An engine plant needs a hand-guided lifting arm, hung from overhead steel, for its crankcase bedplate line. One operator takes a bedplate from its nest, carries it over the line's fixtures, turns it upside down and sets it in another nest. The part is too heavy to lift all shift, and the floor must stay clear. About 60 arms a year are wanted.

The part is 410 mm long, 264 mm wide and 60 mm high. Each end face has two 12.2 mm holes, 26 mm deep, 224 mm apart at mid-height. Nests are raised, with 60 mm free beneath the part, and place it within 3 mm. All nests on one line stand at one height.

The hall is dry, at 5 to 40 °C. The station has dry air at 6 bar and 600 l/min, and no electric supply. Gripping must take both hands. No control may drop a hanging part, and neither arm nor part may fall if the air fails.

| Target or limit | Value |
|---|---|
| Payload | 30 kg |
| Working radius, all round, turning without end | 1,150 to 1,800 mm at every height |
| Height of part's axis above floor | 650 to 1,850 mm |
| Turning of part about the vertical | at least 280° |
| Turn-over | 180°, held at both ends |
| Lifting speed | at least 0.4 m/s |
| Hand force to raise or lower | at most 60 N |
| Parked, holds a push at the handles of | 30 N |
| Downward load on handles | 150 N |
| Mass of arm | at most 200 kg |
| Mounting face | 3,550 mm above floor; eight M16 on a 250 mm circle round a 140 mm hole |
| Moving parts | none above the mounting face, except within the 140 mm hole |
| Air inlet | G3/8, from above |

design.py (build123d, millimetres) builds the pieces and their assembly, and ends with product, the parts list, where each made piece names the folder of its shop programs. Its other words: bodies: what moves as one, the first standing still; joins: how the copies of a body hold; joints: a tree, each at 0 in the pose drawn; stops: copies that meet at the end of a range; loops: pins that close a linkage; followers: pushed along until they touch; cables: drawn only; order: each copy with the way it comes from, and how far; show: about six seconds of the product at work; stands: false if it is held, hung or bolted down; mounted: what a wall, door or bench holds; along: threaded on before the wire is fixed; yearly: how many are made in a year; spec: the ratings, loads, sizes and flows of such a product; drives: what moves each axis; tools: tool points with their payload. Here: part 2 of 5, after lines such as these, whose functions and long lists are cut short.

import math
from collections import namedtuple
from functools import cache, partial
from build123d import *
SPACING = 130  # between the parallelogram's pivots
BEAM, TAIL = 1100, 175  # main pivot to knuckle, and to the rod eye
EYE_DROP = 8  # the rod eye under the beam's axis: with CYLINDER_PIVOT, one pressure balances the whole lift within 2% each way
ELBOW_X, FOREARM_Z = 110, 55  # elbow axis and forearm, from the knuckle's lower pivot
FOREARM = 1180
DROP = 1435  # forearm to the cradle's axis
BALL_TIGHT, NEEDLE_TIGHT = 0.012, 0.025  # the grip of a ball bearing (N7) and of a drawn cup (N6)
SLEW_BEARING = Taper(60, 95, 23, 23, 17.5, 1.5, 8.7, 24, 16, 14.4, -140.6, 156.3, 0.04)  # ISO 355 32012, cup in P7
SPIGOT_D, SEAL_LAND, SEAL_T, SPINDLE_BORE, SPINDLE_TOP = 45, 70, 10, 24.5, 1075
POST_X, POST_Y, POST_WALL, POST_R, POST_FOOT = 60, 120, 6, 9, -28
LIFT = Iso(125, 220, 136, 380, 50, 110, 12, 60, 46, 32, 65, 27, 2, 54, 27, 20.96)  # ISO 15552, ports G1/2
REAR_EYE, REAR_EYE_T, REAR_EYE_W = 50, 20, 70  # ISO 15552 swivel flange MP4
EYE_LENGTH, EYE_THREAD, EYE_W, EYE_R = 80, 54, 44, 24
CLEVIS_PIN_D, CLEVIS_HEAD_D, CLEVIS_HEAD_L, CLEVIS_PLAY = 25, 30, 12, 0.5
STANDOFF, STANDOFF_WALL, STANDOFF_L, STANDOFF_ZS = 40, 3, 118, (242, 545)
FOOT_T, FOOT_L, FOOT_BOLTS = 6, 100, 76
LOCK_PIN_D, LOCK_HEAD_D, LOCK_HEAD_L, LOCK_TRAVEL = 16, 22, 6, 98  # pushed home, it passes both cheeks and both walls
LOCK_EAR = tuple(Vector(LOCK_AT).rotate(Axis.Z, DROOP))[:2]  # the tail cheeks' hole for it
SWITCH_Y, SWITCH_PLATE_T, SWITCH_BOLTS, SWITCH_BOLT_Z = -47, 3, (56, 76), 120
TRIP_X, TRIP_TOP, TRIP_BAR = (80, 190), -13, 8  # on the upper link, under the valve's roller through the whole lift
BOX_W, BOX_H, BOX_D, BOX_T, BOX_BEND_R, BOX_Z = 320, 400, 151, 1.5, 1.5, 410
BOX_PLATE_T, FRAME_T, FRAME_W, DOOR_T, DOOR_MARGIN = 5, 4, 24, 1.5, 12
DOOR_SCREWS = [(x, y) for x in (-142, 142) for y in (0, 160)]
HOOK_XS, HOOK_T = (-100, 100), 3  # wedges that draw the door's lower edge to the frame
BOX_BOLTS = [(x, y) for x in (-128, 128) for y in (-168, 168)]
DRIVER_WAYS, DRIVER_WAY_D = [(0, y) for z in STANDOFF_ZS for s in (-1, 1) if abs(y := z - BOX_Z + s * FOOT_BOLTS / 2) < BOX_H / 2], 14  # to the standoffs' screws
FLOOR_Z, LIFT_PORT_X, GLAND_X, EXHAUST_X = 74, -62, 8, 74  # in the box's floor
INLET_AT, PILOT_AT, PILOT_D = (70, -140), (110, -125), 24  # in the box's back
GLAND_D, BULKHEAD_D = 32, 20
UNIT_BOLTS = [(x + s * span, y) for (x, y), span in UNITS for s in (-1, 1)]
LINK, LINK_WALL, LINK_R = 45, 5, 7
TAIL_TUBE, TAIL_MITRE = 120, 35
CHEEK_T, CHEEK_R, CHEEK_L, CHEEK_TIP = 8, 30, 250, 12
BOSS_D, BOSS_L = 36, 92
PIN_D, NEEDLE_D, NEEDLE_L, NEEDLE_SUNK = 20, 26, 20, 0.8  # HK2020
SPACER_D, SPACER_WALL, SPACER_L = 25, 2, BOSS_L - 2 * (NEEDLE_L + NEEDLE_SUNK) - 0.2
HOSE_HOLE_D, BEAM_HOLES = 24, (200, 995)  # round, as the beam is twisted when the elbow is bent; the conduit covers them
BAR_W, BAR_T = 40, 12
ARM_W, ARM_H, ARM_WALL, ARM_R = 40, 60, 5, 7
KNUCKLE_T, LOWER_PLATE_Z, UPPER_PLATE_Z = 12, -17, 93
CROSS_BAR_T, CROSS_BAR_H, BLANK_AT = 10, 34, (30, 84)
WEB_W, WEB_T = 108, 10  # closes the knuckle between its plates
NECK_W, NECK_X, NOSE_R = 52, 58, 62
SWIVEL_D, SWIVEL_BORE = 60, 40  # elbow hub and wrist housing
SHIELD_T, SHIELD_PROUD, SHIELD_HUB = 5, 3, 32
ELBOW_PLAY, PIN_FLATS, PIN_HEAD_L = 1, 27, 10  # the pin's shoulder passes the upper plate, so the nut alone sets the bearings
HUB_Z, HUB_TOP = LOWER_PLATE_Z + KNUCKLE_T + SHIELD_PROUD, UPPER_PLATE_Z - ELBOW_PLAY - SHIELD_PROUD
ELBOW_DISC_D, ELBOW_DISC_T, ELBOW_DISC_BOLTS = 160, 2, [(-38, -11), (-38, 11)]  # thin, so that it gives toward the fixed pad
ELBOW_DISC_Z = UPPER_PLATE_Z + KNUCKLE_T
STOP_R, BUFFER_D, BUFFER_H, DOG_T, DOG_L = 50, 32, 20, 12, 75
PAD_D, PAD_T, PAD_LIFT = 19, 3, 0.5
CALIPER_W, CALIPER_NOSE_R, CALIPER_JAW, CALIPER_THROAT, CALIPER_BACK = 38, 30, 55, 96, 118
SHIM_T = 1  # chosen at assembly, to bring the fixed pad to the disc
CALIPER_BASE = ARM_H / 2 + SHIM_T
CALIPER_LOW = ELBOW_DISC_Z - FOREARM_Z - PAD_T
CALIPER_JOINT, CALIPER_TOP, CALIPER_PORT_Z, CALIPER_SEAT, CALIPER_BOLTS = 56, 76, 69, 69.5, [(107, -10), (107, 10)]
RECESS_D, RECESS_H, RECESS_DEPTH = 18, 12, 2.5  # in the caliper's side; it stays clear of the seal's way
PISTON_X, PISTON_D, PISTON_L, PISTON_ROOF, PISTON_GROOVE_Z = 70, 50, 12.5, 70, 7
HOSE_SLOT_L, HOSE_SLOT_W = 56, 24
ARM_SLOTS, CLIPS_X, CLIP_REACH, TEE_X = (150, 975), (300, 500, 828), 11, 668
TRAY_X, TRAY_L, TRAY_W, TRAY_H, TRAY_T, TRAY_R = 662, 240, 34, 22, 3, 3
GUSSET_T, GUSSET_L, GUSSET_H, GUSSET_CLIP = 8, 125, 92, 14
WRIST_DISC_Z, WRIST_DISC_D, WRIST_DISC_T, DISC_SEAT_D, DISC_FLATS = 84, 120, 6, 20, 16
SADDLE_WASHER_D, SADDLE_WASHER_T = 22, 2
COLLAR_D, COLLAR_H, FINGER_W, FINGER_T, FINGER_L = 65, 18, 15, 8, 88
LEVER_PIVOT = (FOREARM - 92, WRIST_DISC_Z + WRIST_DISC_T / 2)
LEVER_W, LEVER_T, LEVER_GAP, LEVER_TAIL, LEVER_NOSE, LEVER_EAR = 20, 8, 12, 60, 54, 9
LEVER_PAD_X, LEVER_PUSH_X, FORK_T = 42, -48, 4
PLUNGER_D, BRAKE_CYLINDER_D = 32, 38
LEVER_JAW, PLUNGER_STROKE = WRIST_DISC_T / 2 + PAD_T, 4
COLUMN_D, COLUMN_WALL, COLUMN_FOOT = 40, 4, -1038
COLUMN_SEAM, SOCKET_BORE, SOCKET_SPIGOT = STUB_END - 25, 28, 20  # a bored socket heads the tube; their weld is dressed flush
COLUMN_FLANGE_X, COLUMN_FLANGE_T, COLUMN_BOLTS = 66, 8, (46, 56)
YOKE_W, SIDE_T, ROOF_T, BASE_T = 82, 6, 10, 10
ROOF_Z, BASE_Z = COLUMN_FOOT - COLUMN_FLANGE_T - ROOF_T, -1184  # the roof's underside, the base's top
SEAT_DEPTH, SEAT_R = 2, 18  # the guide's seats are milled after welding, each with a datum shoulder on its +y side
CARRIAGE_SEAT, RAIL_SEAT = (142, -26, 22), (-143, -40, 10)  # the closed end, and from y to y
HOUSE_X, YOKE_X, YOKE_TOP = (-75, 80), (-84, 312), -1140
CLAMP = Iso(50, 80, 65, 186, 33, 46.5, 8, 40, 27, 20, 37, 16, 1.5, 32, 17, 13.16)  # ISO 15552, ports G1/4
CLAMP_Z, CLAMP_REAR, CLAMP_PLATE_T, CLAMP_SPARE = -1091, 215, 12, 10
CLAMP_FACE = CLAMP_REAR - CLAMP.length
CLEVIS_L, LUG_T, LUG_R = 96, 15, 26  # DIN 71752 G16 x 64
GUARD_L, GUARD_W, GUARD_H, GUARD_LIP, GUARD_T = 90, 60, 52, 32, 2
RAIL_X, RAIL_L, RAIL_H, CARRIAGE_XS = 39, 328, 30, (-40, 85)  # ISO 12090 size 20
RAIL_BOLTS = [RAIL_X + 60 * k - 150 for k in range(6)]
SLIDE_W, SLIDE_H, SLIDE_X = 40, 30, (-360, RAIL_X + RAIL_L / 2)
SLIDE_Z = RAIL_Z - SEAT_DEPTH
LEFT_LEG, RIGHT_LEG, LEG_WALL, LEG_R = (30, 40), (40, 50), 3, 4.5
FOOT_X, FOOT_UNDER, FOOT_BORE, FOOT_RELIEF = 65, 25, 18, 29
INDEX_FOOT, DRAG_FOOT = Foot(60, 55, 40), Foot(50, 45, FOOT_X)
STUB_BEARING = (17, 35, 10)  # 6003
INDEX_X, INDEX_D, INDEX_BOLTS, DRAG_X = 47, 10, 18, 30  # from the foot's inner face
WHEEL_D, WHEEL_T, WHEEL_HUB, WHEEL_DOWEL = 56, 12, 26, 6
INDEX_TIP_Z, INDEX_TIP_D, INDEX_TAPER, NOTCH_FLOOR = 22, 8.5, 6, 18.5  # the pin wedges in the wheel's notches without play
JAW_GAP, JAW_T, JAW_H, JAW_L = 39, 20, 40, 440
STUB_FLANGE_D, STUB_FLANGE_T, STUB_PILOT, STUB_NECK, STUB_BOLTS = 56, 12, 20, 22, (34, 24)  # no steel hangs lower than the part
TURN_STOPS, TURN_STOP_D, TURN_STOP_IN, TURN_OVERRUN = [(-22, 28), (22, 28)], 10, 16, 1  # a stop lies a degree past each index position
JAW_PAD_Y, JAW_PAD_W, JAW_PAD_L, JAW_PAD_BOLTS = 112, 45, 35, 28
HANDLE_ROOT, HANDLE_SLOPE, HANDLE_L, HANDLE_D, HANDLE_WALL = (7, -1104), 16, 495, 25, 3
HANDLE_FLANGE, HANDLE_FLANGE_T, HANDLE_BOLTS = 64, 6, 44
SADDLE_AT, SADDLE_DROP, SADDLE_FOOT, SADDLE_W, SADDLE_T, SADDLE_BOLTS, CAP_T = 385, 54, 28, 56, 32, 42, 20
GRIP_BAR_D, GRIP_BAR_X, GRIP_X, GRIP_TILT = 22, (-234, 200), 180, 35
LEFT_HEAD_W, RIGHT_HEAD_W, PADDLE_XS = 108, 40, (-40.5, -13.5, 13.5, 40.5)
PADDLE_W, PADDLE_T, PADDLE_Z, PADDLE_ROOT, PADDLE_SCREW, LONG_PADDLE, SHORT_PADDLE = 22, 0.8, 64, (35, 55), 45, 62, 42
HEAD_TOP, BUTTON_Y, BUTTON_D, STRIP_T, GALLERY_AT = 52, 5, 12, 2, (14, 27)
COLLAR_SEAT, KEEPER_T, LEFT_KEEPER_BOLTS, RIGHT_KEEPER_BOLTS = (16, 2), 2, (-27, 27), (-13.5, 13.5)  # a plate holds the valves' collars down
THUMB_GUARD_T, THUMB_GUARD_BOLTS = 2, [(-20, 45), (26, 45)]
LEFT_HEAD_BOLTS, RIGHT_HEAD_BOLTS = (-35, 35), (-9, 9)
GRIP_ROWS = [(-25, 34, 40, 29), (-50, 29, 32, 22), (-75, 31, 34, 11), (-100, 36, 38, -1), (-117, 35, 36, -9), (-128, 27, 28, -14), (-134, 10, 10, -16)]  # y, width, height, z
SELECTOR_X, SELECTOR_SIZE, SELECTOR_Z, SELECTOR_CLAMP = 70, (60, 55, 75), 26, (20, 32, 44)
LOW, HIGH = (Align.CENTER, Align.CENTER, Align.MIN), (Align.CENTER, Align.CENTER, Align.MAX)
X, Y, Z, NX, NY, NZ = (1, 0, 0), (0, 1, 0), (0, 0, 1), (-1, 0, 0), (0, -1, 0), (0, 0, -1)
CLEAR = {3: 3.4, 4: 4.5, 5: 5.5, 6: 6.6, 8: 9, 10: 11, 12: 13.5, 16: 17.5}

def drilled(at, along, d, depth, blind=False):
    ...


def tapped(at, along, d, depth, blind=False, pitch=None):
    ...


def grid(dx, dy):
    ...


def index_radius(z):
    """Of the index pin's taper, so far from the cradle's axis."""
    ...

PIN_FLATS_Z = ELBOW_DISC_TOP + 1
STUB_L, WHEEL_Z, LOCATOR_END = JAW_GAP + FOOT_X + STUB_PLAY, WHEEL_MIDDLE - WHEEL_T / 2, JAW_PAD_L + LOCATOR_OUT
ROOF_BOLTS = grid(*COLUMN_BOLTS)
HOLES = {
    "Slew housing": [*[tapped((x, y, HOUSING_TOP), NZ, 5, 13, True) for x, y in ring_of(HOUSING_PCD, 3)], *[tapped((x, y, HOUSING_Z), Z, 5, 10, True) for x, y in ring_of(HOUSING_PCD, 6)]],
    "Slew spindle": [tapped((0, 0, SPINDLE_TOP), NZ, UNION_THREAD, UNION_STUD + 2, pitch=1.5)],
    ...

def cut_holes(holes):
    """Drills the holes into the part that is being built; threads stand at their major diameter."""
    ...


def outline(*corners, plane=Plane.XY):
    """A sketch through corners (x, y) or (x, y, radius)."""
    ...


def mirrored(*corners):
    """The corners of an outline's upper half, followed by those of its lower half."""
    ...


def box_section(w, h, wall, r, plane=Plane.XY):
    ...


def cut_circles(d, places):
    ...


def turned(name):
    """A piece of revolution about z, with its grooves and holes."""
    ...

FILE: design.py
def make_switch_plate():
    with BuildPart() as plate:
        with BuildSketch():
            add(outline((POST_X / 2, 104), (88, 104, 6), (88, 172, 12), (44, 172, 10), (44, 145, 4), (POST_X / 2, 145)))
            with Locations(*[(x, SWITCH_BOLT_Z + 20) for x in SWITCH_BOLTS]):
                SlotCenterToCenter(40, CLEAR[5], rotation=90, mode=Mode.SUBTRACT)  # sets the height at which the valve trips
        extrude(amount=SWITCH_PLATE_T)
    return plate.part


# ================================================================ control box
def make_standoff_foot():
    with BuildPart() as foot:
        with BuildSketch():
            RectangleRounded(STANDOFF + 10, FOOT_L, 5)
            cut_circles(CLEAR[6], [(0, -FOOT_BOLTS / 2), (0, 0), (0, FOOT_BOLTS / 2)])  # the middle one vents the tube
        extrude(amount=FOOT_T)
    return foot.part


def make_standoff():
    with BuildPart() as tube:
        extrude(box_section(STANDOFF, STANDOFF, STANDOFF_WALL, LEG_R), STANDOFF_L)
    return tube.part


def make_box_plate():
    with BuildPart() as plate:
        with BuildSketch():
            RectangleRounded(BOX_W, BOX_H, 4)
            cut_circles(BULKHEAD_D + 16, [INLET_AT])
            cut_circles(PILOT_D + 10, [PILOT_AT])
            cut_circles(DRIVER_WAY_D, DRIVER_WAYS)
        extrude(amount=BOX_PLATE_T)
        cut_holes(HOLES["Box plate"])
    return plate.part


def channel(width, height, t, r, plane):
    """The section of a sheet bent to a U, by its outside sizes."""
    return outline((-width / 2, height), (-width / 2, 0, r + t), (width / 2, 0, r + t), (width / 2, height), (width / 2 - t, height), (width / 2 - t, t, r), (t - width / 2, t, r), (t - width / 2, height), plane=plane)


BOX_BACK_HOLES = [*[(p, CLEAR[5]) for p in UNIT_BOLTS + BOX_BOLTS], *[(p, DRIVER_WAY_D) for p in DRIVER_WAYS], (INLET_AT, BULKHEAD_D + 0.5), (PILOT_AT, PILOT_D)]
BOX_FLOOR_HOLES = [(LIFT_PORT_X, BULKHEAD_D + 0.5), (GLAND_X, GLAND_D + 0.5), (EXHAUST_X, BULKHEAD_D + 0.5)]


def make_box_tray():  # the corners stay open for their seams
    bend = BOX_T + BOX_BEND_R
    with BuildPart() as tray:
        extrude(channel(BOX_W, BOX_D, BOX_T, BOX_BEND_R, Plane.XZ), BOX_H / 2 - bend, both=True)
        extrude(channel(BOX_H, BOX_D, BOX_T, BOX_BEND_R, Plane.YZ), BOX_W / 2 - bend, both=True)
        cut_holes([drilled((x, y, 0), Z, d, BOX_T) for (x, y), d in BOX_BACK_HOLES])
        cut_holes([drilled((x, -BOX_H / 2, FLOOR_Z), Y, d, BOX_T) for x, d in BOX_FLOOR_HOLES])
    return tray.part


def make_box_frame():
    with BuildPart() as frame:
        with BuildSketch():
            RectangleRounded(BOX_W, BOX_H, 2)
            RectangleRounded(BOX_W - 2 * FRAME_W, BOX_H - 2 * FRAME_W, 8, mode=Mode.SUBTRACT)
        extrude(amount=FRAME_T)
        cut_holes(HOLES["Box frame"])
    return frame.part


def make_box_door():
    with BuildPart() as door:
        with BuildSketch():
            RectangleRounded(BOX_W - 2 * DOOR_MARGIN, BOX_H - 2 * DOOR_MARGIN, 3)
            cut_circles(CLEAR[4], DOOR_SCREWS)
        extrude(amount=DOOR_T)
    return door.part


def make_door_hook():
    with BuildPart() as hook:
        extrude(outline((0, 0), (20, 0), (20, -FRAME_T - 7, 3), (-7, -FRAME_T - 7, 2), (-7, -FRAME_T - 1), (0, -FRAME_T)), HOOK_T)
    return hook.part


# ================================================================ parallelogram
def make_lower_beam():
    rise = math.tan(math.radians(TAIL_MITRE)) * LINK
    with BuildPart() as beam:
        extrude(box_section(LINK, LINK, LINK_WALL, LINK_R, Plane.YZ.offset(BEAM)), -BEAM - TAIL)
        extrude(outline((-TAIL_TUBE - rise, -LINK), (-TAIL_TUBE + rise, LINK), (-2 * TAIL, LINK), (-2 * TAIL, -LINK), plane=Plane.XZ), LINK, both=True, mode=Mode.SUBTRACT)  # clears the rod eye
        with Locations((0, 0, 0), (BEAM, 0, 0)):
            Cylinder(BOSS_D / 2, LINK, rotation=(90, 0, 0), mode=Mode.SUBTRACT)
        with BuildSketch(Plane.XY.offset(-LINK / 2)):
            with Locations(*[(x, 0) for x in BEAM_HOLES]):
                Circle(HOSE_HOLE_D / 2)
        extrude(amount=LINK_WALL, mode=Mode.SUBTRACT)
    return beam.part


def make_upper_link():
    with BuildPart() as link:
        extrude(box_section(LINK, LINK, LINK_WALL, LINK_R, Plane.YZ), BEAM)
        with Locations((0, 0, 0), (BEAM, 0, 0)):
            Cylinder(BOSS_D / 2, LINK, rotation=(90, 0, 0), mode=Mode.SUBTRACT)
    return link.part


def make_trip_rail():
    with BuildPart() as rail:
        Box(TRIP_X[1] - TRIP_X[0], TRIP_BAR, TRIP_BAR, align=(Align.MIN, Align.MAX, Align.MAX))
    return rail.part


def make_tail_cheek():
    with BuildPart() as cheek:
        with BuildSketch():
            add(outline((-TAIL, CHEEK_R - EYE_DROP), *mirrored((CHEEK_R + 10, CHEEK_R, 50), (CHEEK_L, CHEEK_TIP, 3)), (-TAIL, -CHEEK_R - EYE_DROP)))
            with Locations((-TAIL, -EYE_DROP)):
                Circle(CHEEK_R)
            x, z = LOCK_EAR
            add(outline((x - 24, 0), (x + 24, 0), (x + 17, z + 17, 16), (x - 17, z + 17, 16)))
            cut_circles(LOCK_PIN_D + 1.5, [LOCK_EAR])
            cut_circles(BOSS_D + 0.4, [(0, 0)])
        extrude(amount=CHEEK_T)
        cut_holes(HOLES["Tail cheek"])
    return cheek.part


def make_pivot_boss():
    return turned("Pivot boss")


def make_bearing_spacer():
    with BuildPart() as spacer:
        with BuildSketch():
            Circle(SPACER_D / 2)
            Circle(SPACER_D / 2 - SPACER_WALL, mode=Mode.SUBTRACT)
        extrude(amount=SPACER_L / 2, both=True)
    return spacer.part


def make_pivot_pin():
    return turned("Pivot pin")


def make_post_washer():
    return turned("Post washer")


# ================================================================ knuckle and elbow
def make_side_bar():
    with BuildPart() as bar:
        extrude(outline((-BAR_W / 2, -BAR_W / 2, 19), (BAR_W / 2, -BAR_W / 2, 2), (BAR_W / 2, SPACING + BAR_W / 2, 19), (-BAR_W / 2, SPACING + BAR_W / 2, 19)), BAR_T)
        cut_holes(HOLES["Side bar"])
    return bar.part


def make_cross_bar():
    with BuildPart() as bar:
        with Locations((0, ELBOW_DISC_Z - CROSS_BAR_H / 2)):
            Box(POST_Y - 2 * BAR_T, CROSS_BAR_H, CROSS_BAR_T, align=LOW)
        cut_holes(HOLES["Cross bar"])
    return bar.part


def make_knuckle_web():
    with BuildPart() as web:
        with BuildSketch():
            add(outline((-WEB_W / 2, LOWER_PLATE_Z + KNUCKLE_T), (WEB_W / 2, LOWER_PLATE_Z + KNUCKLE_T), (WEB_W / 2, UPPER_PLATE_Z), (-WEB_W / 2, UPPER_PLATE_Z)))
            with Locations((BLANK_AT[0], UPPER_PLATE_Z)):
                SlotCenterToCenter(2 * (UPPER_PLATE_Z - BLANK_AT[1]), 12, rotation=90, mode=Mode.SUBTRACT)  # round the blanking screw's tip
        extrude(amount=WEB_T)
    return web.part


def make_upper_plate():
    with BuildPart() as plate:
        with BuildSketch():
            add(outline(*mirrored((BAR_W / 2, POST_Y / 2 - 2), (BAR_W / 2 + WEB_T + 2, POST_Y / 2 - 2), (NECK_X, NECK_W / 2, 12), (ELBOW_X + NECK_W / 2, NECK_W / 2, 25))))
            cut_circles(SHIELD_HUB, [(ELBOW_X, 0)])
        extrude(amount=KNUCKLE_T)
        cut_holes(HOLES["Upper plate"])
    return plate.part


def make_lower_plate():
    with BuildPart() as plate:
        extrude(outline(*mirrored((BAR_W / 2, POST_Y / 2), (NECK_X + 4, POST_Y / 2, 20), (ELBOW_X + NOSE_R, 36, 12))), KNUCKLE_T)
        cut_holes(HOLES["Lower plate"])
    return plate.part


def make_elbow_hub():
    return turned("Elbow hub")


def make_elbow_pin():
    with BuildPart() as pin:
        add(turned("Elbow pin"))
        with Locations(*[(0, s * (PIN_FLATS / 2 + 5), PIN_FLATS_Z) for s in (-1, 1)]):
            Box(SHIELD_HUB, 10, PIN_HEAD_L, align=LOW, mode=Mode.SUBTRACT)  # for a spanner, while the nut is set
    return pin.part


def make_stop_sleeve():
    return turned("Stop sleeve")


def make_shield_ring():  # a gap seal over each taper bearing
    return turned("Shield ring")


def make_elbow_disc():
    with BuildPart() as disc:
        with BuildSketch():
            Circle(ELBOW_DISC_D / 2)
            cut_circles(SHIELD_HUB + 0.2, [(0, 0)])
            cut_circles(CLEAR[6], ELBOW_DISC_BOLTS)
        extrude(amount=ELBOW_DISC_T)
    return disc.part


def make_stop_dog():
    with BuildPart() as dog:
        extrude(outline((-SWIVEL_D / 2, HUB_Z), (-DOG_L + 14, HUB_Z, 4), (-DOG_L, FOREARM_Z - ARM_H / 2), (-DOG_L, FOREARM_Z + ARM_H / 2 - 2, 10), (-SWIVEL_D / 2, FOREARM_Z + ARM_H / 2 - 2)), DOG_T)
    return dog.part


def caliper_sketch():
    with BuildSketch() as sketch:
        with Locations((PISTON_X, 0)):
            Circle(CALIPER_NOSE_R)
        add(outline(*mirrored((PISTON_X, CALIPER_W / 2), (CALIPER_BACK, CALIPER_W / 2, 3))))
        fillet(sketch.vertices().filter_by_position(Axis.X, PISTON_X + 1, PISTON_X + CALIPER_NOSE_R - 1), 10)
    return sketch.sketch


def make_caliper():
    """The half that holds the piston."""
    with BuildPart() as caliper:
        with BuildSketch(Plane.XY.offset(CALIPER_JOINT)):
            add(caliper_sketch())
        extrude(amount=CALIPER_TOP - CALIPER_JOINT)
        with Locations((PISTON_X, 0, CALIPER_JOINT)):
            Cylinder(PISTON_D / 2, PISTON_ROOF - CALIPER_JOINT, align=LOW, mode=Mode.SUBTRACT)
            Cone(PISTON_D / 2 + 1, PISTON_D / 2, 1, align=LOW, mode=Mode.SUBTRACT)  # leads the seal in
            with Locations((0, RECESS_DEPTH - CALIPER_NOSE_R - RECESS_D / 2)):
                Cylinder(RECESS_D / 2, RECESS_H, align=LOW, mode=Mode.SUBTRACT)
        cut_holes(HOLES["Caliper"] + [drilled((x, y, CALIPER_TOP), NZ, 11, CALIPER_TOP - CALIPER_SEAT) for x, y in CALIPER_BOLTS])
    return caliper.part


ANVIL_OUTLINE = [(CALIPER_JAW, CALIPER_BASE), (CALIPER_BACK, CALIPER_BASE), (CALIPER_BACK, CALIPER_JOINT), (CALIPER_THROAT, CALIPER_JOINT), (CALIPER_THROAT, CALIPER_LOW, 5.5), (CALIPER_JAW, CALIPER_LOW)]


def make_caliper_anvil():
    with BuildPart() as anvil:
        extrude(outline(*ANVIL_OUTLINE, plane=Plane.XZ), CALIPER_W / 2, both=True)
        cut_holes(HOLES["Caliper anvil"])
    return anvil.part


def make_caliper_shim():
    with BuildPart() as shim:
        with BuildSketch():
            add(outline(*mirrored((CALIPER_JAW, CALIPER_W / 2 - 2, 2), (CALIPER_BACK, CALIPER_W / 2 - 2, 2))))
            cut_circles(CLEAR[6], CALIPER_BOLTS)
        extrude(amount=SHIM_T)
    return shim.part


def make_brake_piston():
    return turned("Brake piston")


# ================================================================ forearm and wrist
def make_forearm():
    with BuildPart() as arm:
        extrude(box_section(ARM_W, ARM_H, ARM_WALL, ARM_R, Plane.YZ), FOREARM)
        with Locations((0, 0, 0), (FOREARM, 0, 0)):
            Cylinder(SWIVEL_D / 2, ARM_H, mode=Mode.SUBTRACT)  # saddles for hub and housing
        with BuildSketch(Plane.XY.offset(-ARM_H / 2)):
            with Locations(*[(x, 0) for x in ARM_SLOTS]):
                SlotOverall(HOSE_SLOT_L, HOSE_SLOT_W)
        extrude(amount=ARM_WALL, mode=Mode.SUBTRACT)
        cut_holes(HOLES["Forearm"])
    return arm.part


def make_wrist_housing():
    return turned("Wrist housing")


def make_gusset():
    with BuildPart() as gusset:
        extrude(outline((-GUSSET_CLIP, 0), (0, -GUSSET_CLIP), (0, -GUSSET_H), (-12, -GUSSET_H), (-GUSSET_L, -4), (-GUSSET_L, 0)), GUSSET_T)
    return gusset.part


def make_valve_tray():
    with BuildPart() as tray:
        extrude(channel(TRAY_W, TRAY_H, TRAY_T, TRAY_R, Plane.YZ), TRAY_L / 2, both=True)
        cut_holes(HOLES["Valve tray"])
    return tray.part


def make_wrist_spindle():
    with BuildPart() as spindle:
        add(turned("Wrist spindle"))
        with Locations(*[(0, s * (DISC_FLATS / 2 - 0.05 + 5), WRIST_DISC_Z) for s in (-1, 1)]):
            Box(DISC_SEAT_D, 10, WRIST_DISC_T, align=LOW, mode=Mode.SUBTRACT)  # flats that drive the disc
    return spindle.part


def make_wrist_disc():
    with BuildPart() as disc:
        with BuildSketch():
            Circle(DISC_SEAT_D / 2 + 0.1)
            Rectangle(DISC_SEAT_D + 2, DISC_FLATS + 0.2, mode=Mode.INTERSECT)
        seat = extrude(amount=WRIST_DISC_T, mode=Mode.PRIVATE)
        Cylinder(WRIST_DISC_D / 2, WRIST_DISC_T, align=LOW)
        add(seat, mode=Mode.SUBTRACT)
    return disc.part


def make_stop_collar():
    return turned("Stop collar")


def make_stop_finger():
    with BuildPart() as finger:
        Box(FINGER_T, FINGER_W, FINGER_L, align=LOW)
    return finger.part


def make_brake_fork():
    x, z = LEVER_PIVOT
    with BuildPart() as fork:
        extrude(outline((x - 8, ARM_H / 2), (x + 36, ARM_H / 2), (x + 10, z + 12, 9), (x - 13, z + 12, 9)), FORK_T)
        cut_holes(HOLES["Brake fork"])
    return fork.part


LEVER_OUTLINE = [(-LEVER_TAIL, LEVER_GAP, 2), (-LEVER_EAR, LEVER_GAP, 3.5), (-LEVER_EAR, -LEVER_EAR, 8.5), (LEVER_EAR, -LEVER_EAR, 8.5), (LEVER_EAR, LEVER_GAP, 3.5), (LEVER_PAD_X - 16, LEVER_GAP, 3.5),
                 (LEVER_PAD_X - 11, LEVER_JAW), (LEVER_NOSE, LEVER_JAW), (LEVER_NOSE, LEVER_GAP + LEVER_T, 4), (-LEVER_TAIL, LEVER_GAP + LEVER_T, 2)]
LEVER_RELIEF = 0.2  # the ears of the two levers lie side by side


def make_brake_lever():
    with BuildPart() as lever:
        extrude(outline(*LEVER_OUTLINE, plane=Plane.XZ), LEVER_W / 2, both=True)
        with Locations((0, LEVER_RELIEF, LEVER_GAP)):
            Box(4 * LEVER_EAR, LEVER_W, 2 * LEVER_GAP, align=(Align.CENTER, Align.MAX, Align.MAX), mode=Mode.SUBTRACT)
        cut_holes(HOLES["Brake lever"])
    return lever.part


# ================================================================ column and yoke
def make_column_socket():
    return turned("Column socket")


def make_column():
    with BuildPart() as column:
        with BuildSketch(Plane.XY.offset(COLUMN_FOOT)):
            Circle(COLUMN_D / 2)
            Circle(COLUMN_D / 2 - COLUMN_WALL, mode=Mode.SUBTRACT)
        extrude(amount=COLUMN_SEAM - COLUMN_FOOT)
    return column.part


def make_column_flange():
    with BuildPart() as flange:
        with BuildSketch():
            RectangleRounded(COLUMN_FLANGE_X, YOKE_W - 4, 5)
            cut_circles(CLEAR[8], [(0, 0), *ROOF_BOLTS])
        extrude(amount=COLUMN_FLANGE_T)
    return flange.part


def make_yoke_roof():
    with BuildPart() as roof:
        with BuildSketch():
            add(outline(*mirrored((HOUSE_X[0], YOKE_W / 2, 2), (HOUSE_X[1], YOKE_W / 2, 2))))
            cut_circles(23, [(CLAMP_FACE + CLAMP.cap / 2, 0)])  # for the check valve
        extrude(amount=ROOF_T)
        cut_holes(HOLES["Yoke roof"])
    return roof.part


def make_yoke_side():
    ear = (CLAMP_REAR - 4, CLAMP_REAR + 38)
    with BuildPart() as side:
        extrude(outline((YOKE_X[0], BASE_Z), (YOKE_X[1], BASE_Z), (YOKE_X[1], YOKE_TOP, 4), (ear[1], YOKE_TOP, 3), (ear[1], CLAMP_Z - 10, 6), (ear[0], CLAMP_Z - 10, 3), (ear[0], YOKE_TOP, 3),
                        (HOUSE_X[1], YOKE_TOP, 3), (HOUSE_X[1], ROOF_Z), (HOUSE_X[0], ROOF_Z), (HOUSE_X[0], YOKE_TOP), (YOKE_X[0], YOKE_TOP - 9)), SIDE_T)
        cut_holes(HOLES["Yoke side"])
    return side.part


def guide_seat(mouth, seat, z):
    end, near, datum = seat
    return outline((mouth, near), (end, near, SEAT_R), (end, datum, SEAT_R), (mouth, datum), plane=Plane.XY.offset(z))


def make_yoke_base():
    with BuildPart() as base:
        extrude(outline(*mirrored((YOKE_X[0], YOKE_W / 2, 2), (YOKE_X[1], YOKE_W / 2, 2))), BASE_T)
        extrude(guide_seat(YOKE_X[0], CARRIAGE_SEAT, BASE_T), -SEAT_DEPTH, mode=Mode.SUBTRACT)
        cut_holes(HOLES["Yoke base"])
    return base.part


def make_clamp_plate():
    with BuildPart() as plate:
        with BuildSketch():
            with Locations((0, (BASE_Z + ROOF_Z) / 2)):
                Rectangle(YOKE_W - 2 * SIDE_T, ROOF_Z - BASE_Z)
            cut_circles(CLAMP.collar + 1.5, [(0, CLAMP_Z)])
        extrude(amount=CLAMP_PLATE_T)
        cut_holes(HOLES["Clamp plate"])
    return plate.part


def make_valve_guard():
    with BuildPart() as guard:
        extrude(channel(GUARD_L, GUARD_H, GUARD_T, GUARD_T, Plane.XZ), GUARD_W / 2, both=True)
        with Locations((GUARD_L / 2, 0, GUARD_LIP)):
            Box(4 * GUARD_T, GUARD_W, GUARD_H, align=LOW, mode=Mode.SUBTRACT)
    return guard.part


LEFT_LEG_L, RIGHT_LEG_L = SLIDE_Z + DROP - INDEX_FOOT.over, BASE_Z - BASE_T + DROP - DRAG_FOOT.over


def make_left_leg():  # solid bar; its seams are bevelled, welded through and dressed flush beside the index cylinder
    with BuildPart() as leg:
        Box(*LEFT_LEG, LEFT_LEG_L, align=LOW)
    return leg.part


def make_right_leg():
    with BuildPart() as leg:
        extrude(box_section(*RIGHT_LEG, LEG_WALL, LEG_R), RIGHT_LEG_L)
    return leg.part


def make_slide_bar():
    with BuildPart() as bar:
        with Locations((sum(SLIDE_X) / 2, 0)):
            Box(SLIDE_X[1] - SLIDE_X[0], SLIDE_W, SLIDE_H, align=LOW)
        extrude(guide_seat(SLIDE_X[1], RAIL_SEAT, 0), SEAT_DEPTH, mode=Mode.SUBTRACT)
        cut_holes(HOLES["Slide bar"])
    return bar.part


LUG_TOP = CLAMP_Z - SLIDE_Z - SLIDE_H + LUG_R - 6
LUG_OUTLINE = [(-LUG_R - 6, 0), (LUG_R, 0), (LUG_R - 6, LUG_TOP, 18), (-LUG_R, LUG_TOP, 22)]


def make_slide_lug():
    with BuildPart() as lug:
        extrude(outline(*LUG_OUTLINE), LUG_T)
        cut_holes(HOLES["Slide lug"])
    return lug.part


def bearing_foot(name, size):
    """The block under a leg, along x from its inner face, with a bearing seat in each end of its span."""
    od, width = STUB_BEARING[1] - BALL_TIGHT, STUB_BEARING[2]
    with BuildPart() as foot:
        with Locations((FOOT_X / 2, 0, -FOOT_UNDER)):
            Box(FOOT_X, size.width, FOOT_UNDER + size.over, align=LOW)
        with Locations((size.span, 0, WHEEL_D / 2 + 1)):
            Box(FOOT_X, size.width, WHEEL_D, align=(Align.MIN, Align.CENTER, Align.MAX), mode=Mode.SUBTRACT)  # room for the index wheel
        half = [(0, 0), (0, od / 2 + 0.5), (0.5, od / 2), (width, od / 2), (width, FOOT_RELIEF / 2), (width + 1, FOOT_RELIEF / 2), (width + 1, FOOT_BORE / 2)]
        revolve(outline(*half, *[(size.span - x, r) for x, r in reversed(half)]), Axis.X, mode=Mode.SUBTRACT)
        cut_holes(HOLES[name])
    return foot.part


def make_left_foot():
    return bearing_foot("Left foot", INDEX_FOOT)


def make_right_foot():
    return bearing_foot("Right foot", DRAG_FOOT)


def index_notch(side):
    mouth = WHEEL_D / 2 + 8
    return outline(*[(s * index_radius(z), side * z, 3) for s, z in ((1, NOTCH_FLOOR), (1, mouth), (-1, mouth), (-1, NOTCH_FLOOR))], plane=Plane.XY.offset(WHEEL_Z))


def make_index_wheel():
    with BuildPart() as wheel:
        add(turned("Index wheel"))
        for side in (-1, 1):
            extrude(index_notch(side), WHEEL_T, mode=Mode.SUBTRACT)
    return wheel.part


def make_index_pin():
    return turned("Index pin")


# ================================================================ cradle
def make_stub_shaft():
    return turned("Stub shaft")


def make_stub_flange():
    stop_face = Vector(TURN_STOPS[0]).rotate(Axis.Z, TURN_OVERRUN).Y - TURN_STOP_D / 2
    with BuildPart() as flange:
        with BuildSketch():
            Circle(STUB_FLANGE_D / 2)
            add(outline(*mirrored((0, stop_face), (-STUB_FLANGE_D / 2 - 1, stop_face, 2))))  # its two corners meet the stop pins
        extrude(amount=STUB_FLANGE_T)
        cut_holes(HOLES["Stub flange"])
    return flange.part


def make_jaw_bar():
    with BuildPart() as bar:
        Box(JAW_L, JAW_H, JAW_T, align=LOW)
        cut_holes(HOLES["Jaw bar"])
    return bar.part


def make_jaw_pad():
    with BuildPart() as pad:
        Box(JAW_PAD_W, JAW_H, JAW_PAD_L, align=LOW)
        cut_holes(HOLES["Jaw pad"])
    return pad.part


def make_locating_pin():
    return turned("Locating pin")


def make_guide_sleeve():
    return turned("Guide sleeve")


def make_guide_rod():
    return turned("Guide rod")


# ================================================================ handles
def make_handle_flange():
    with BuildPart() as flange:
        with BuildSketch():
            RectangleRounded(HANDLE_FLANGE, HANDLE_FLANGE, 6)
            cut_circles(CLEAR[6], grid(HANDLE_BOLTS, HANDLE_BOLTS))
        extrude(amount=HANDLE_FLANGE_T)
    return flange.part


def make_handle_tube():
    with BuildPart() as tube:
        with BuildSketch(Plane.XY.offset(-HANDLE_D)):
            Circle(HANDLE_D / 2)
            Circle(HANDLE_D / 2 - HANDLE_WALL, mode=Mode.SUBTRACT)
        extrude(amount=HANDLE_L + HANDLE_D)
        split(bisect_by=Plane.XY.rotated((-HANDLE_SLOPE, 0, 0)))
    return tube.part


def saddle_sketch():
    with BuildSketch() as sketch:
        add(outline((-SADDLE_W / 2, -1), (-SADDLE_W / 2, -22), (-17, -40, 12), (-17, -SADDLE_DROP - SADDLE_FOOT, 4), (17, -SADDLE_DROP - SADDLE_FOOT, 4), (17, -40, 12), (SADDLE_W / 2, -22), (SADDLE_W / 2, -1)))
        Circle(HANDLE_D / 2, mode=Mode.SUBTRACT)
    return sketch.sketch


def make_handle_saddle():
    with BuildPart() as saddle:
        extrude(saddle_sketch(), SADDLE_T / 2, both=True)
        cut_holes(HOLES["Handle saddle"])
    return saddle.part


def cap_sketch():
    with BuildSketch() as sketch:
        add(outline((-SADDLE_W / 2, 1), (SADDLE_W / 2, 1), (SADDLE_W / 2, 9, 2), (14, 9, 3.5), (9, 20, 10), (-9, 20, 10), (-14, 9, 3.5), (-SADDLE_W / 2, 9, 2)))
        Circle(HANDLE_D / 2, mode=Mode.SUBTRACT)
    return sketch.sketch


def make_saddle_cap():
    with BuildPart() as cap:
        extrude(cap_sketch(), CAP_T / 2, both=True)
        cut_holes(HOLES["Saddle cap"])
    return cap.part


def make_grip_bar():
    with BuildPart() as bar:
        with BuildSketch(Plane.YZ.offset(GRIP_BAR_X[0])):
            Circle(GRIP_BAR_D / 2)
        extrude(amount=GRIP_BAR_X[1] - GRIP_BAR_X[0])
        cut_holes(HOLES["Grip bar"])
    return bar.part


def pistol_grip(width, buttons, bolts, keeper_bolts, inner_side):
    """A valve head on the bar (along x) with its grip toward the operator (-y)."""
    with BuildPart() as grip:
        extrude(outline((PADDLE_ROOT[1], PADDLE_Z), (PADDLE_ROOT[0], PADDLE_Z), (PADDLE_ROOT[0], HEAD_TOP, 3), (-35, HEAD_TOP, 6), (-35, 0, 10), (-17, -18, 10), (17, -18, 10), (PADDLE_ROOT[1], 24, 14), plane=Plane.YZ), width / 2, both=True)
        for y, wide, high, z in GRIP_ROWS:
            with BuildSketch(Plane.XZ.offset(-y)):
                with Locations((0, z)):
                    Ellipse(wide / 2, high / 2)
        loft()
        Cylinder(GRIP_BAR_D / 2 + 0.15, width, rotation=(0, 90, 0), mode=Mode.SUBTRACT)
        extrude(outline((-30, 15, 4), (36, 15, 4), (50, 28, 4), (50, 40, 4), (-30, 40, 4), plane=Plane.YZ), width / 2 - 4, both=True, mode=Mode.SUBTRACT)  # gallery for the tubes
        cut_holes([drilled((inner_side * width / 2, *GALLERY_AT), (-inner_side, 0, 0), 20, 5)])
        cut_holes([drilled((x, BUTTON_Y, HEAD_TOP), NZ, d + 0.5, depth) for x in buttons for d, depth in ((BUTTON_D, 20), COLLAR_SEAT)])
        cut_holes([drilled((x, PADDLE_SCREW, PADDLE_Z), NZ, 2.8, 13) for x in buttons] + [drilled((x, BUTTON_Y, HEAD_TOP), NZ, 2.8, 13) for x in keeper_bolts])
        cut_holes([drilled((s * width / 2, y, z), (-s, 0, 0), 2.8, 13) for s in (-1, 1) for y, z in THUMB_GUARD_BOLTS] + [drilled((x, 0, -18), Z, CLEAR[5], 10) for x in bolts])
    return grip.part


def make_left_grip():
    return pistol_grip(LEFT_HEAD_W, PADDLE_XS, LEFT_HEAD_BOLTS, LEFT_KEEPER_BOLTS, 1)


def make_right_grip():
    return pistol_grip(RIGHT_HEAD_W, [0], RIGHT_HEAD_BOLTS, RIGHT_KEEPER_BOLTS, -1)


def keeper(width, buttons, screws):
    with BuildPart() as plate:
        with BuildSketch():
            RectangleRounded(width - 1, 22, 2)
            cut_circles(BUTTON_D, [(x, 0) for x in buttons])
            cut_circles(4, [(x, 0) for x in screws])
        extrude(amount=KEEPER_T)
    return plate.part


def make_left_keeper():
    return keeper(LEFT_HEAD_W, PADDLE_XS, LEFT_KEEPER_BOLTS)


def make_right_keeper():
    return keeper(RIGHT_HEAD_W, [0], RIGHT_KEEPER_BOLTS)


def paddle(length):
    with BuildPart() as leaf:
        with BuildSketch():
            add(outline((-PADDLE_W / 2, PADDLE_ROOT[1]), (-PADDLE_W / 2, -length, 10), (PADDLE_W / 2, -length, 10), (PADDLE_W / 2, PADDLE_ROOT[1])))
            cut_circles(4, [(0, PADDLE_SCREW)])
        extrude(amount=PADDLE_T)
    return leaf.part


def make_long_paddle():
    return paddle(LONG_PADDLE)


def make_short_paddle():
    return paddle(SHORT_PADDLE)


def paddle_strip(width, screws):
    with BuildPart() as strip:
        with BuildSketch():
            with Locations((0, PADDLE_SCREW)):
                RectangleRounded(width, PADDLE_ROOT[1] - PADDLE_ROOT[0], 2)
            cut_circles(4, [(x, PADDLE_SCREW) for x in screws])
        extrude(amount=STRIP_T)
    return strip.part


def make_left_strip():
    return paddle_strip(LEFT_HEAD_W, PADDLE_XS)


def make_right_strip():
    return paddle_strip(RIGHT_HEAD_W, [0])


def make_thumb_guard():
    with BuildPart() as guard:
        with BuildSketch():
            add(outline((36, 38, 3), (36, 74, 5), (-28, 74, 10), (-46, 54, 8), (-38, 38, 3)))
            cut_circles(4, THUMB_GUARD_BOLTS)
        extrude(amount=THUMB_GUARD_T)
    return guard.part


def make_selector_clamp():
    with BuildPart() as clamp:
        with Locations((0, 0, SELECTOR_Z)):
            Box(*SELECTOR_CLAMP, align=HIGH)
        cut_holes(HOLES["Selector clamp"])
    return clamp.part


# ================================================================ standard parts
KEY = {3: 2.5, 4: 3, 5: 4, 6: 5, 8: 6, 10: 8, 12: 10}
CAP_HEAD = {3: 5.5, 4: 7, 5: 8.5, 6: 10, 8: 13, 10: 16, 12: 18}
BUTTON_HEAD = {4: (7.6, 2.2, 2.5), 6: (10.5, 3.3, 4), 8: (14, 4.4, 5), 10: (17.5, 5.5, 6)}


def spun(*corners):
    """A solid of revolution about z through corners (r, z)."""
    with BuildPart() as part:
        revolve(outline(*corners, plane=Plane.XZ), Axis.Z)
    return part.part


def hexagon(af, z, centre=(0, 0)):
    with BuildSketch(Plane.XY.offset(z)) as sketch:
        with Locations(centre):
            RegularPolygon(af / 2, 6, major_radius=False)
    return sketch.sketch


def shank(d, length):
    tip = min(0.12 * d, 0.6)
    return [(0, -length), (d / 2 - tip, -length), (d / 2, tip - length), (d / 2, 0)]


def with_socket(body, af, top, depth):
    with BuildPart() as screw:
        add(body)
        extrude(hexagon(af, top), -depth, mode=Mode.SUBTRACT)
    return screw.part


@cache
def make_cap_screw(d, length):  # ISO 4762
    r = CAP_HEAD[d] / 2
    return with_socket(spun(*shank(d, length), (r, 0), (r, 0.9 * d), (r - 0.09 * d, d), (0, d)), KEY[d], d, 0.55 * d)


@cache
def make_button_screw(d, length):  # ISO 7380
    head, high, key = BUTTON_HEAD[d]
    return with_socket(spun(*shank(d, length), (head / 2, 0), (head / 2, 0.15 * high), (0.44 * head, 0.45 * high), (0.33 * head, 0.8 * high), (0.22 * head, high), (0, high)), key, high, 0.6 * high)


@cache
def make_set_screw(d, length):  # ISO 4026
    return with_socket(spun(*shank(d, length), (0, 0)), d / 2, 0, 0.39 * length)


def make_thumb_screw():  # DIN 464 M5 x 10
    return spun(*shank(5, 10), (5, 0), (5, 7.5), (9.5, 7.5), (10, 8), (10, 11), (9.5, 11.5), (0, 11.5))

@cache
def make_tapping_screw():  # 3.5 x 13
    return with_socket(spun((0, -13), (0.35, -13), (1.75, -10.2), (1.75, 0), (3.3, 0), (3.3, 1.7), (2.25, 2.9), (0, 2.9)), 2.5, 2.9, 1.5)


@cache
def make_ring(bore, od, t):  # washers, sleeves, bushes
    return spun((bore / 2, 0), (od / 2, 0), (od / 2, t), (bore / 2, t))


@cache
def make_saddle_washer():
    """On the axis of the tube that it lies on."""
    with BuildPart() as washer:
        add(spun((5.25, 0), (SADDLE_WASHER_D / 2, 0), (SADDLE_WASHER_D / 2, COLUMN_D / 2 + SADDLE_WASHER_T), (5.25, COLUMN_D / 2 + SADDLE_WASHER_T)))
        Cylinder(COLUMN_D / 2, SADDLE_WASHER_D + 2, rotation=(0, 90, 0), mode=Mode.SUBTRACT)
    return washer.part


@cache
def make_dowel(d, length):  # ISO 2338, and ISO 8734 hardened
    return spun((0, 0), (d / 2 - 0.5, 0), (d / 2, 1.5), (d / 2, length - 1.5), (d / 2 - 0.5, length), (0, length))


@cache
def make_nut(d, af, high, collar=0):  # ISO 4035, and ISO 7040 with its collar
    with BuildPart() as nut:
        extrude(hexagon(af, 0), high)
        add(spun((0, 0), (af / 2, 0), (0.58 * af, 0.06 * af), (0.58 * af, high - 0.06 * af), (af / 2, high), (0, high)), mode=Mode.INTERSECT)
        if collar:
            add(spun((0, high), (0.47 * af, high), (0.4 * af, high + collar), (0, high + collar)))
        Cylinder(d / 2, high + collar, align=LOW, mode=Mode.SUBTRACT)
    return nut.part


@cache
def make_slotted_nut(d, od, high):  # self-locking, type GUK
    with BuildPart() as nut:
        add(spun((d / 2, 0), (od / 2 - 3, 0), (od / 2, 1.5), (od / 2, 0.7 * high), (od / 2 - 2.5, high), (d / 2, high)))
        with PolarLocations(od / 2, 4):
            Box(5, od / 8, high, align=LOW, mode=Mode.SUBTRACT)
    return nut.part


@cache
def make_circlip(groove, width, t):  # DIN 471
    with BuildPart() as clip:
        with BuildSketch():
            Circle(groove / 2 + width)
            with Locations((-3.6, -groove / 2 - 1.6), (3.6, -groove / 2 - 1.6)):
                Circle(2)
            Circle(groove / 2, mode=Mode.SUBTRACT)
            Rectangle(3.3, groove, align=(Align.CENTER, Align.MAX), mode=Mode.SUBTRACT)
        extrude(amount=t)
    return clip.part


@cache
def make_taper_cup(b):
    slope = math.tan(math.radians(b.angle))
    return spun((0.04 - b.apex * slope, 0), (b.od / 2 - b.corner, 0), (b.od / 2, b.corner), (b.od / 2, b.cup), (0.04 + (b.cup - b.apex) * slope, b.cup))


@cache
def make_taper_cone(b):
    half = math.radians(b.angle - b.lean)  # the roller's own taper
    slope = math.tan(math.radians(b.lean) - half)
    long, low, high = 0.68 * b.cone, b.width - 0.87 * b.cone, b.width - 0.19 * b.cone
    r_low, r_high = ((z - b.apex) * slope + 0.05 for z in (low, high))
    with BuildPart() as cone:
        add(spun((b.bore / 2, b.width - b.cone), (r_low + 0.12 * b.roller, b.width - b.cone), (r_low + 0.12 * b.roller, low), (r_low, low), (r_high, high),
                 (r_high + 0.35 * b.roller, high), (r_high + 0.35 * b.roller, b.width), (b.bore / 2 + b.corner, b.width), (b.bore / 2, b.width - b.corner)))
        with Locations(*[Rot(0, 0, 360 * k / b.count) * Pos(0, 0, b.apex) * Rot(0, b.lean, 0) * Pos(0, 0, b.slant) for k in range(b.count)]):
            Cone((b.slant - long / 2) * math.tan(half), (b.slant + long / 2) * math.tan(half), long)
    return cone.part


@cache
def make_needle_bearing():
    r, bore = NEEDLE_D / 2, PIN_D / 2
    with BuildPart() as bearing:
        add(spun((bore + 0.4, 0), (r - 0.6, 0), (r, 0.8), (r, NEEDLE_L - 0.8), (r - 0.6, NEEDLE_L), (bore + 0.4, NEEDLE_L), (bore + 0.4, NEEDLE_L - 1), (r - 1.3, NEEDLE_L - 1), (r - 1.3, 1), (bore + 0.4, 1)))
        with Locations((0, 0, NEEDLE_L / 2)):
            with PolarLocations(bore + 1.01, 26):
                Cylinder(1, NEEDLE_L - 3)
    return bearing.part


@cache
def make_ball_ring(outer):
    bore, od, width = STUB_BEARING
    a, b = (23.3 / 2, od / 2) if outer else (bore / 2, 22.8 / 2)
    return spun((a + 0.3, 0), (b - 0.3, 0), (b, 0.3), (b, width - 0.3), (b - 0.3, width), (a + 0.3, width), (a, width - 0.3), (a, 0.3))


def make_brake_pad():
    return spun((0, 0), (PAD_D / 2, 0), (PAD_D / 2, PAD_T), (0, PAD_T))


def make_tube_plug():
    r = HANDLE_D / 2 - HANDLE_WALL + 0.02
    return spun((0, -12), (r - 0.5, -12), (r, -10), (r, 0), (HANDLE_D / 2, 0), (HANDLE_D / 2, 4, 3), (0, 4))


def make_slew_seal():  # DIN 3760
    a, b = SEAL_LAND / 2, SLEW_BEARING.od / 2
    return spun((a + 2, 0), (b, 0), (b, SEAL_T), (b - 3, SEAL_T), (b - 3, 3), (a + 5, 3), (a + 5, 9), (a + 2, 10), (a, 8))


def make_piston_seal():
    with BuildPart() as seal:
        Torus(46 / 2 + 1, 1)
    return seal.part


def make_grommet(hole, bore, wall):
    r = hole / 2
    return spun((bore / 2, -2), (r + 2, -2), (r + 2, 0), (r, 0), (r, wall), (r + 0.6, wall), (r - 0.5, wall + 3), (bore / 2, wall + 3))


@cache
def make_slot_grommet():
    with BuildPart() as grommet:
        for grow, start, end, mode in ((2, -1.5, 0, Mode.ADD), (0, 0, ARM_WALL, Mode.ADD), (0.5, ARM_WALL, ARM_WALL + 1, Mode.ADD), (-2, -1.5, ARM_WALL + 1, Mode.SUBTRACT)):
            with BuildSketch(Plane.XY.offset(start)):
                SlotOverall(HOSE_SLOT_L + 2 * grow, HOSE_SLOT_W + 2 * grow)
            extrude(amount=end - start, mode=mode)
    return grommet.part


@cache
def make_p_clip():
    with BuildPart() as clip:
        with BuildSketch(Plane.XZ):
            with Locations((0, 4.2)):
                Circle(4.2)
            Rectangle(CLIP_REACH + 5, 2.4, align=Align.MIN)
            with Locations((0, 4.2)):
                Circle(3.05, mode=Mode.SUBTRACT)
        extrude(amount=5, both=True)
        cut_holes([drilled((CLIP_REACH, 0, 0), Z, 4.4, 3)])
    return clip.part


@cache
def make_cable_tie(size, hose, gap=0.5):
    """Round a tube (diameter) or a bar (width, depth), and a hose that lies on its +x side."""
    with BuildSketch() as inside:
        RectangleRounded(*size, 0.1) if isinstance(size, tuple) else Circle(size / 2)
    reach = inside.sketch.bounding_box().max.X
    half = inside.sketch.bounding_box().max.Y
    with BuildPart() as tie:
        for grow, mode in ((1.2, Mode.ADD), (0, Mode.SUBTRACT)):
            lean = math.asin((half - hose / 2) / (reach + hose / 2 + gap)) if not isinstance(size, tuple) else math.radians(62)
            far = (reach + hose / 2 + gap + (hose / 2 + 0.3 + grow) * math.sin(lean), (hose / 2 + 0.3 + grow) * math.cos(lean))
            with BuildSketch():
                if isinstance(size, tuple):
                    add(outline(*mirrored((-reach - grow, half + grow), (reach + grow / 2, half + grow), far)))
                else:
                    Circle(half + grow)
                    add(outline(*mirrored(((half + grow) * math.sin(lean), (half + grow) * math.cos(lean)), far)))
                with Locations((reach + hose / 2 + gap, 0)):
                    Circle(hose / 2 + 0.3 + grow)
            extrude(amount=2.4, both=True, mode=mode)
        with Locations((reach + hose + gap + 3.2, 0)):
            Box(5, 6, 7.5)
    return tie.part


# ================================================================ cylinders and guides
def make_cylinder_barrel(c):
    """ISO 15552: the front face on z = 0, the rod toward +z, the ports toward +y."""
    with BuildPart() as barrel:
        for z in (-c.cap, -c.length):
            extrude(outline(*mirrored((-c.side / 2, 0.42 * c.side), (-0.42 * c.side, c.side / 2), (0.42 * c.side, c.side / 2), (c.side / 2, 0.42 * c.side)), plane=Plane.XY.offset(z)), c.cap)
        with BuildSketch(Plane.XY.offset(-c.cap)):
            RectangleRounded(c.side - 2, c.side - 2, 0.11 * c.side)
            for side in (-1, 1):
                with PolarLocations(0, 4):
                    with Locations((c.side / 2 - 1, side * 0.27 * c.side)):
                        Rectangle(7, 0.04 * c.side + 2, mode=Mode.SUBTRACT)  # sensor slots
        extrude(amount=2 * c.cap - c.length)
        Cylinder(c.collar / 2, c.nose, align=LOW)
        chamfer(barrel.edges().group_by(Axis.Z)[-1], 1.5)
        with Locations((0, 0, -c.length)):
            Cylinder(c.collar / 2, 4, align=HIGH)
        cut_holes([drilled((0, 0, -c.cap), NZ, c.bore, c.length - 2 * c.cap), drilled((0, 0, c.nose), NZ, c.rod + 0.2, c.nose + c.cap)])
        with BuildSketch():
            with GridLocations(c.screws, c.screws, 2, 2):
                Circle(0.8 * c.thread + 0.8)
                Circle(0.8 * c.thread, mode=Mode.SUBTRACT)
                RegularPolygon(c.thread / 2 + 0.1, 6, major_radius=False)
        extrude(amount=-3, mode=Mode.SUBTRACT)  # the heads of the tie bolts
        cut_holes(barrel_holes(c) + [drilled((0.3 * c.side, c.side / 2, z), NY, 7, 2) for z in port_heights(c)])  # and the cushion screws
    return barrel.part


def port_heights(c):
    return -c.cap / 2, c.cap / 2 - c.length


def barrel_holes(c):
    return [*[tapped((x, y, z), way, c.thread, 2 * c.thread) for z, way in ((0, NZ), (-c.length, Z)) for x, y in grid(c.screws, c.screws)],
            *[tapped((0, c.side / 2, z), NY, c.port, 11, pitch=1.814 if c.port > 20 else 1.337) for z in port_heights(c)]]


def make_cylinder_rod(c):
    back, piston = c.cap - c.length + 0.1, c.length - 2 * c.cap - c.stroke - 0.2
    with BuildPart() as rod:
        add(spun((0, back), (c.bore / 2 - 0.1, back), (c.bore / 2 - 0.1, back + piston), (c.rod / 2, back + piston), (c.rod / 2, c.shoulder), (c.stud / 2, c.shoulder),
                 (c.stud / 2, c.shoulder + c.stud_length - 1), (c.stud / 2 - 1, c.shoulder + c.stud_length), (0, c.shoulder + c.stud_length)))
        with Locations(*[(s * (c.flats / 2 + 5), 0, c.shoulder) for s in (-1, 1)]):
            Box(10, c.rod, 0.4 * c.rod, align=HIGH, mode=Mode.SUBTRACT)
    return rod.part


def make_rear_eye():
    with BuildPart() as eye:
        extrude(outline(*[(x, y, 12) for x, y in mirrored((-LIFT.side / 2, LIFT.side / 2), (LIFT.side / 2, LIFT.side / 2))]), REAR_EYE_T)
        extrude(outline((-34, REAR_EYE_T), (34, REAR_EYE_T), (EYE_R, REAR_EYE + EYE_R, 22), (-EYE_R, REAR_EYE + EYE_R, 22), plane=Plane.YZ), REAR_EYE_W / 2, both=True)
        cut_holes([drilled((-REAR_EYE_W / 2, 0, REAR_EYE), X, CLEVIS_PIN_D, REAR_EYE_W), drilled((0, 0, 0), Z, LIFT.collar + 0.2, 5), *[drilled((x, y, 0), Z, CLEAR[12], REAR_EYE_T) for x, y in grid(LIFT.screws, LIFT.screws)]])
    return eye.part


def make_rod_eye():
    with BuildPart() as eye:
        with BuildSketch():
            RectangleRounded(EYE_W, 2 * EYE_R, 12)
        extrude(amount=EYE_LENGTH + EYE_R)
        extrude(outline((-EYE_R - 1, 0), (EYE_R + 1, 0), (EYE_R + 1, EYE_LENGTH + EYE_R - 0.5, EYE_R), (-EYE_R - 1, EYE_LENGTH + EYE_R - 0.5, EYE_R), plane=Plane.YZ), EYE_W, both=True, mode=Mode.INTERSECT)
        cut_holes([drilled((-EYE_W / 2, 0, EYE_LENGTH), X, CLEVIS_PIN_D, EYE_W), drilled((0, 0, 0), Z, LIFT.stud, EYE_THREAD + 4)])
    return eye.part


def make_rod_clevis():
    with BuildPart() as clevis:
        extrude(outline((-16, 0), (16, 0), (16, CLEVIS_L + 19, 14), (-16, CLEVIS_L + 19, 14), plane=Plane.YZ), 16, both=True)
        with Locations((0, 0, CLEVIS_L - 64)):
            Box(16, 32, CLEVIS_L, align=LOW, mode=Mode.SUBTRACT)
        cut_holes([drilled((-16, 0, CLEVIS_L), X, CLAMP.stud, 32), drilled((0, 0, 0), Z, CLAMP.stud, CLEVIS_L - 64)])
    return clevis.part


def make_fork_pin():
    r = CLAMP.stud / 2 - 0.03
    return spun((0, -3), (10, -3), (10, 0), (r, 0), (r, 32.1), (7.6, 32.1), (7.6, 33.2), (r, 33.2), (r, 35), (r - 1, 36), (0, 36))


INDEX_BODY_L, INDEX_PORT_Z = 45, 39


def make_index_cylinder():  # compact, 16 x 10
    with BuildPart() as body:
        with BuildSketch():
            RectangleRounded(29, 29, 3)
            cut_circles(3.3, grid(INDEX_BOLTS, INDEX_BOLTS))
        extrude(amount=INDEX_BODY_L)
        cut_holes([drilled((0, 0, INDEX_BODY_L), NZ, 8.2, 33), drilled((0, -14.5, INDEX_PORT_Z), Y, 5, 4.5), drilled((0, -14.5, 6), Y, 2, 4.5)])  # rod, port, the spring side's vent
    return body.part


def make_index_rod():
    top = INDEX_BODY_L + 4.5
    return spun((0, 12.5), (4, 12.5), (4, top), (2, top), (2, top - 10), (0, top - 10))


def make_brake_cylinder():
    """Its stud stands on z = 0 in the lever, with the port through it."""
    r, bore = BRAKE_CYLINDER_D / 2, PLUNGER_D / 2
    return spun((2.5, LEVER_T), (5, LEVER_T), (5, 0), (r, 0), (r, -17), (r - 1, -18), (5.1, -18), (5.1, -11), (bore, -11), (bore, -2), (1, -2), (1, LEVER_T - 5), (2.5, LEVER_T - 5))


def make_brake_plunger():
    r = PLUNGER_D / 2 - 0.1
    return spun((0, -2.1 - PLUNGER_STROKE), (r, -2.1 - PLUNGER_STROKE), (r, -10), (5, -10), (5, -2 * LEVER_GAP + 1), (3, -2 * LEVER_GAP), (0, -2 * LEVER_GAP))


def rail_sketch(grow):
    w, waist = 10 + grow, 7.3 + grow
    return outline((-w, -grow), (w, -grow), (w, 5), (waist, 7.5), (waist, 10.5), (w, 13), (w, 17.5 + grow), (-w, 17.5 + grow), (-w, 13), (-waist, 10.5), (-waist, 7.5), (-w, 5), plane=Plane.YZ)


def make_rail():
    with BuildPart() as rail:
        extrude(rail_sketch(0), RAIL_L / 2, both=True)
        cut_holes([drilled((x - RAIL_X, 0, 17.5), NZ, d, depth) for x in RAIL_BOLTS for d, depth in ((6, 17.5), (9.5, 8.5))])
    return rail.part


CARRIAGE_HOLES = [tapped((x, y, RAIL_H), NZ, 5, 6) for x, y in grid(36, 32)]


def make_carriage():
    with BuildPart() as carriage:
        with Locations((0, 0, 4.6)):
            Box(50.5, 44, RAIL_H - 4.6, align=LOW)
            Box(77.5, 42, RAIL_H - 5.6, align=LOW)
        extrude(rail_sketch(0.04), 40, both=True, mode=Mode.SUBTRACT)
        cut_holes(CARRIAGE_HOLES)
    return carriage.part


# ================================================================ air parts
Fitting = namedtuple("Fitting", "tube thread pitch length high reach pilot tap bore", defaults=(0, 0, 0))  # pilot, tap: the heights of a check valve's 4 and 6 mm sockets
PILOT_REACH = 22
SMALL_ELBOW, SMALL_STRAIGHT = Fitting(6, 5, 0.8, 4, 17, 21), Fitting(6, 5, 0.8, 4, 19, 0)
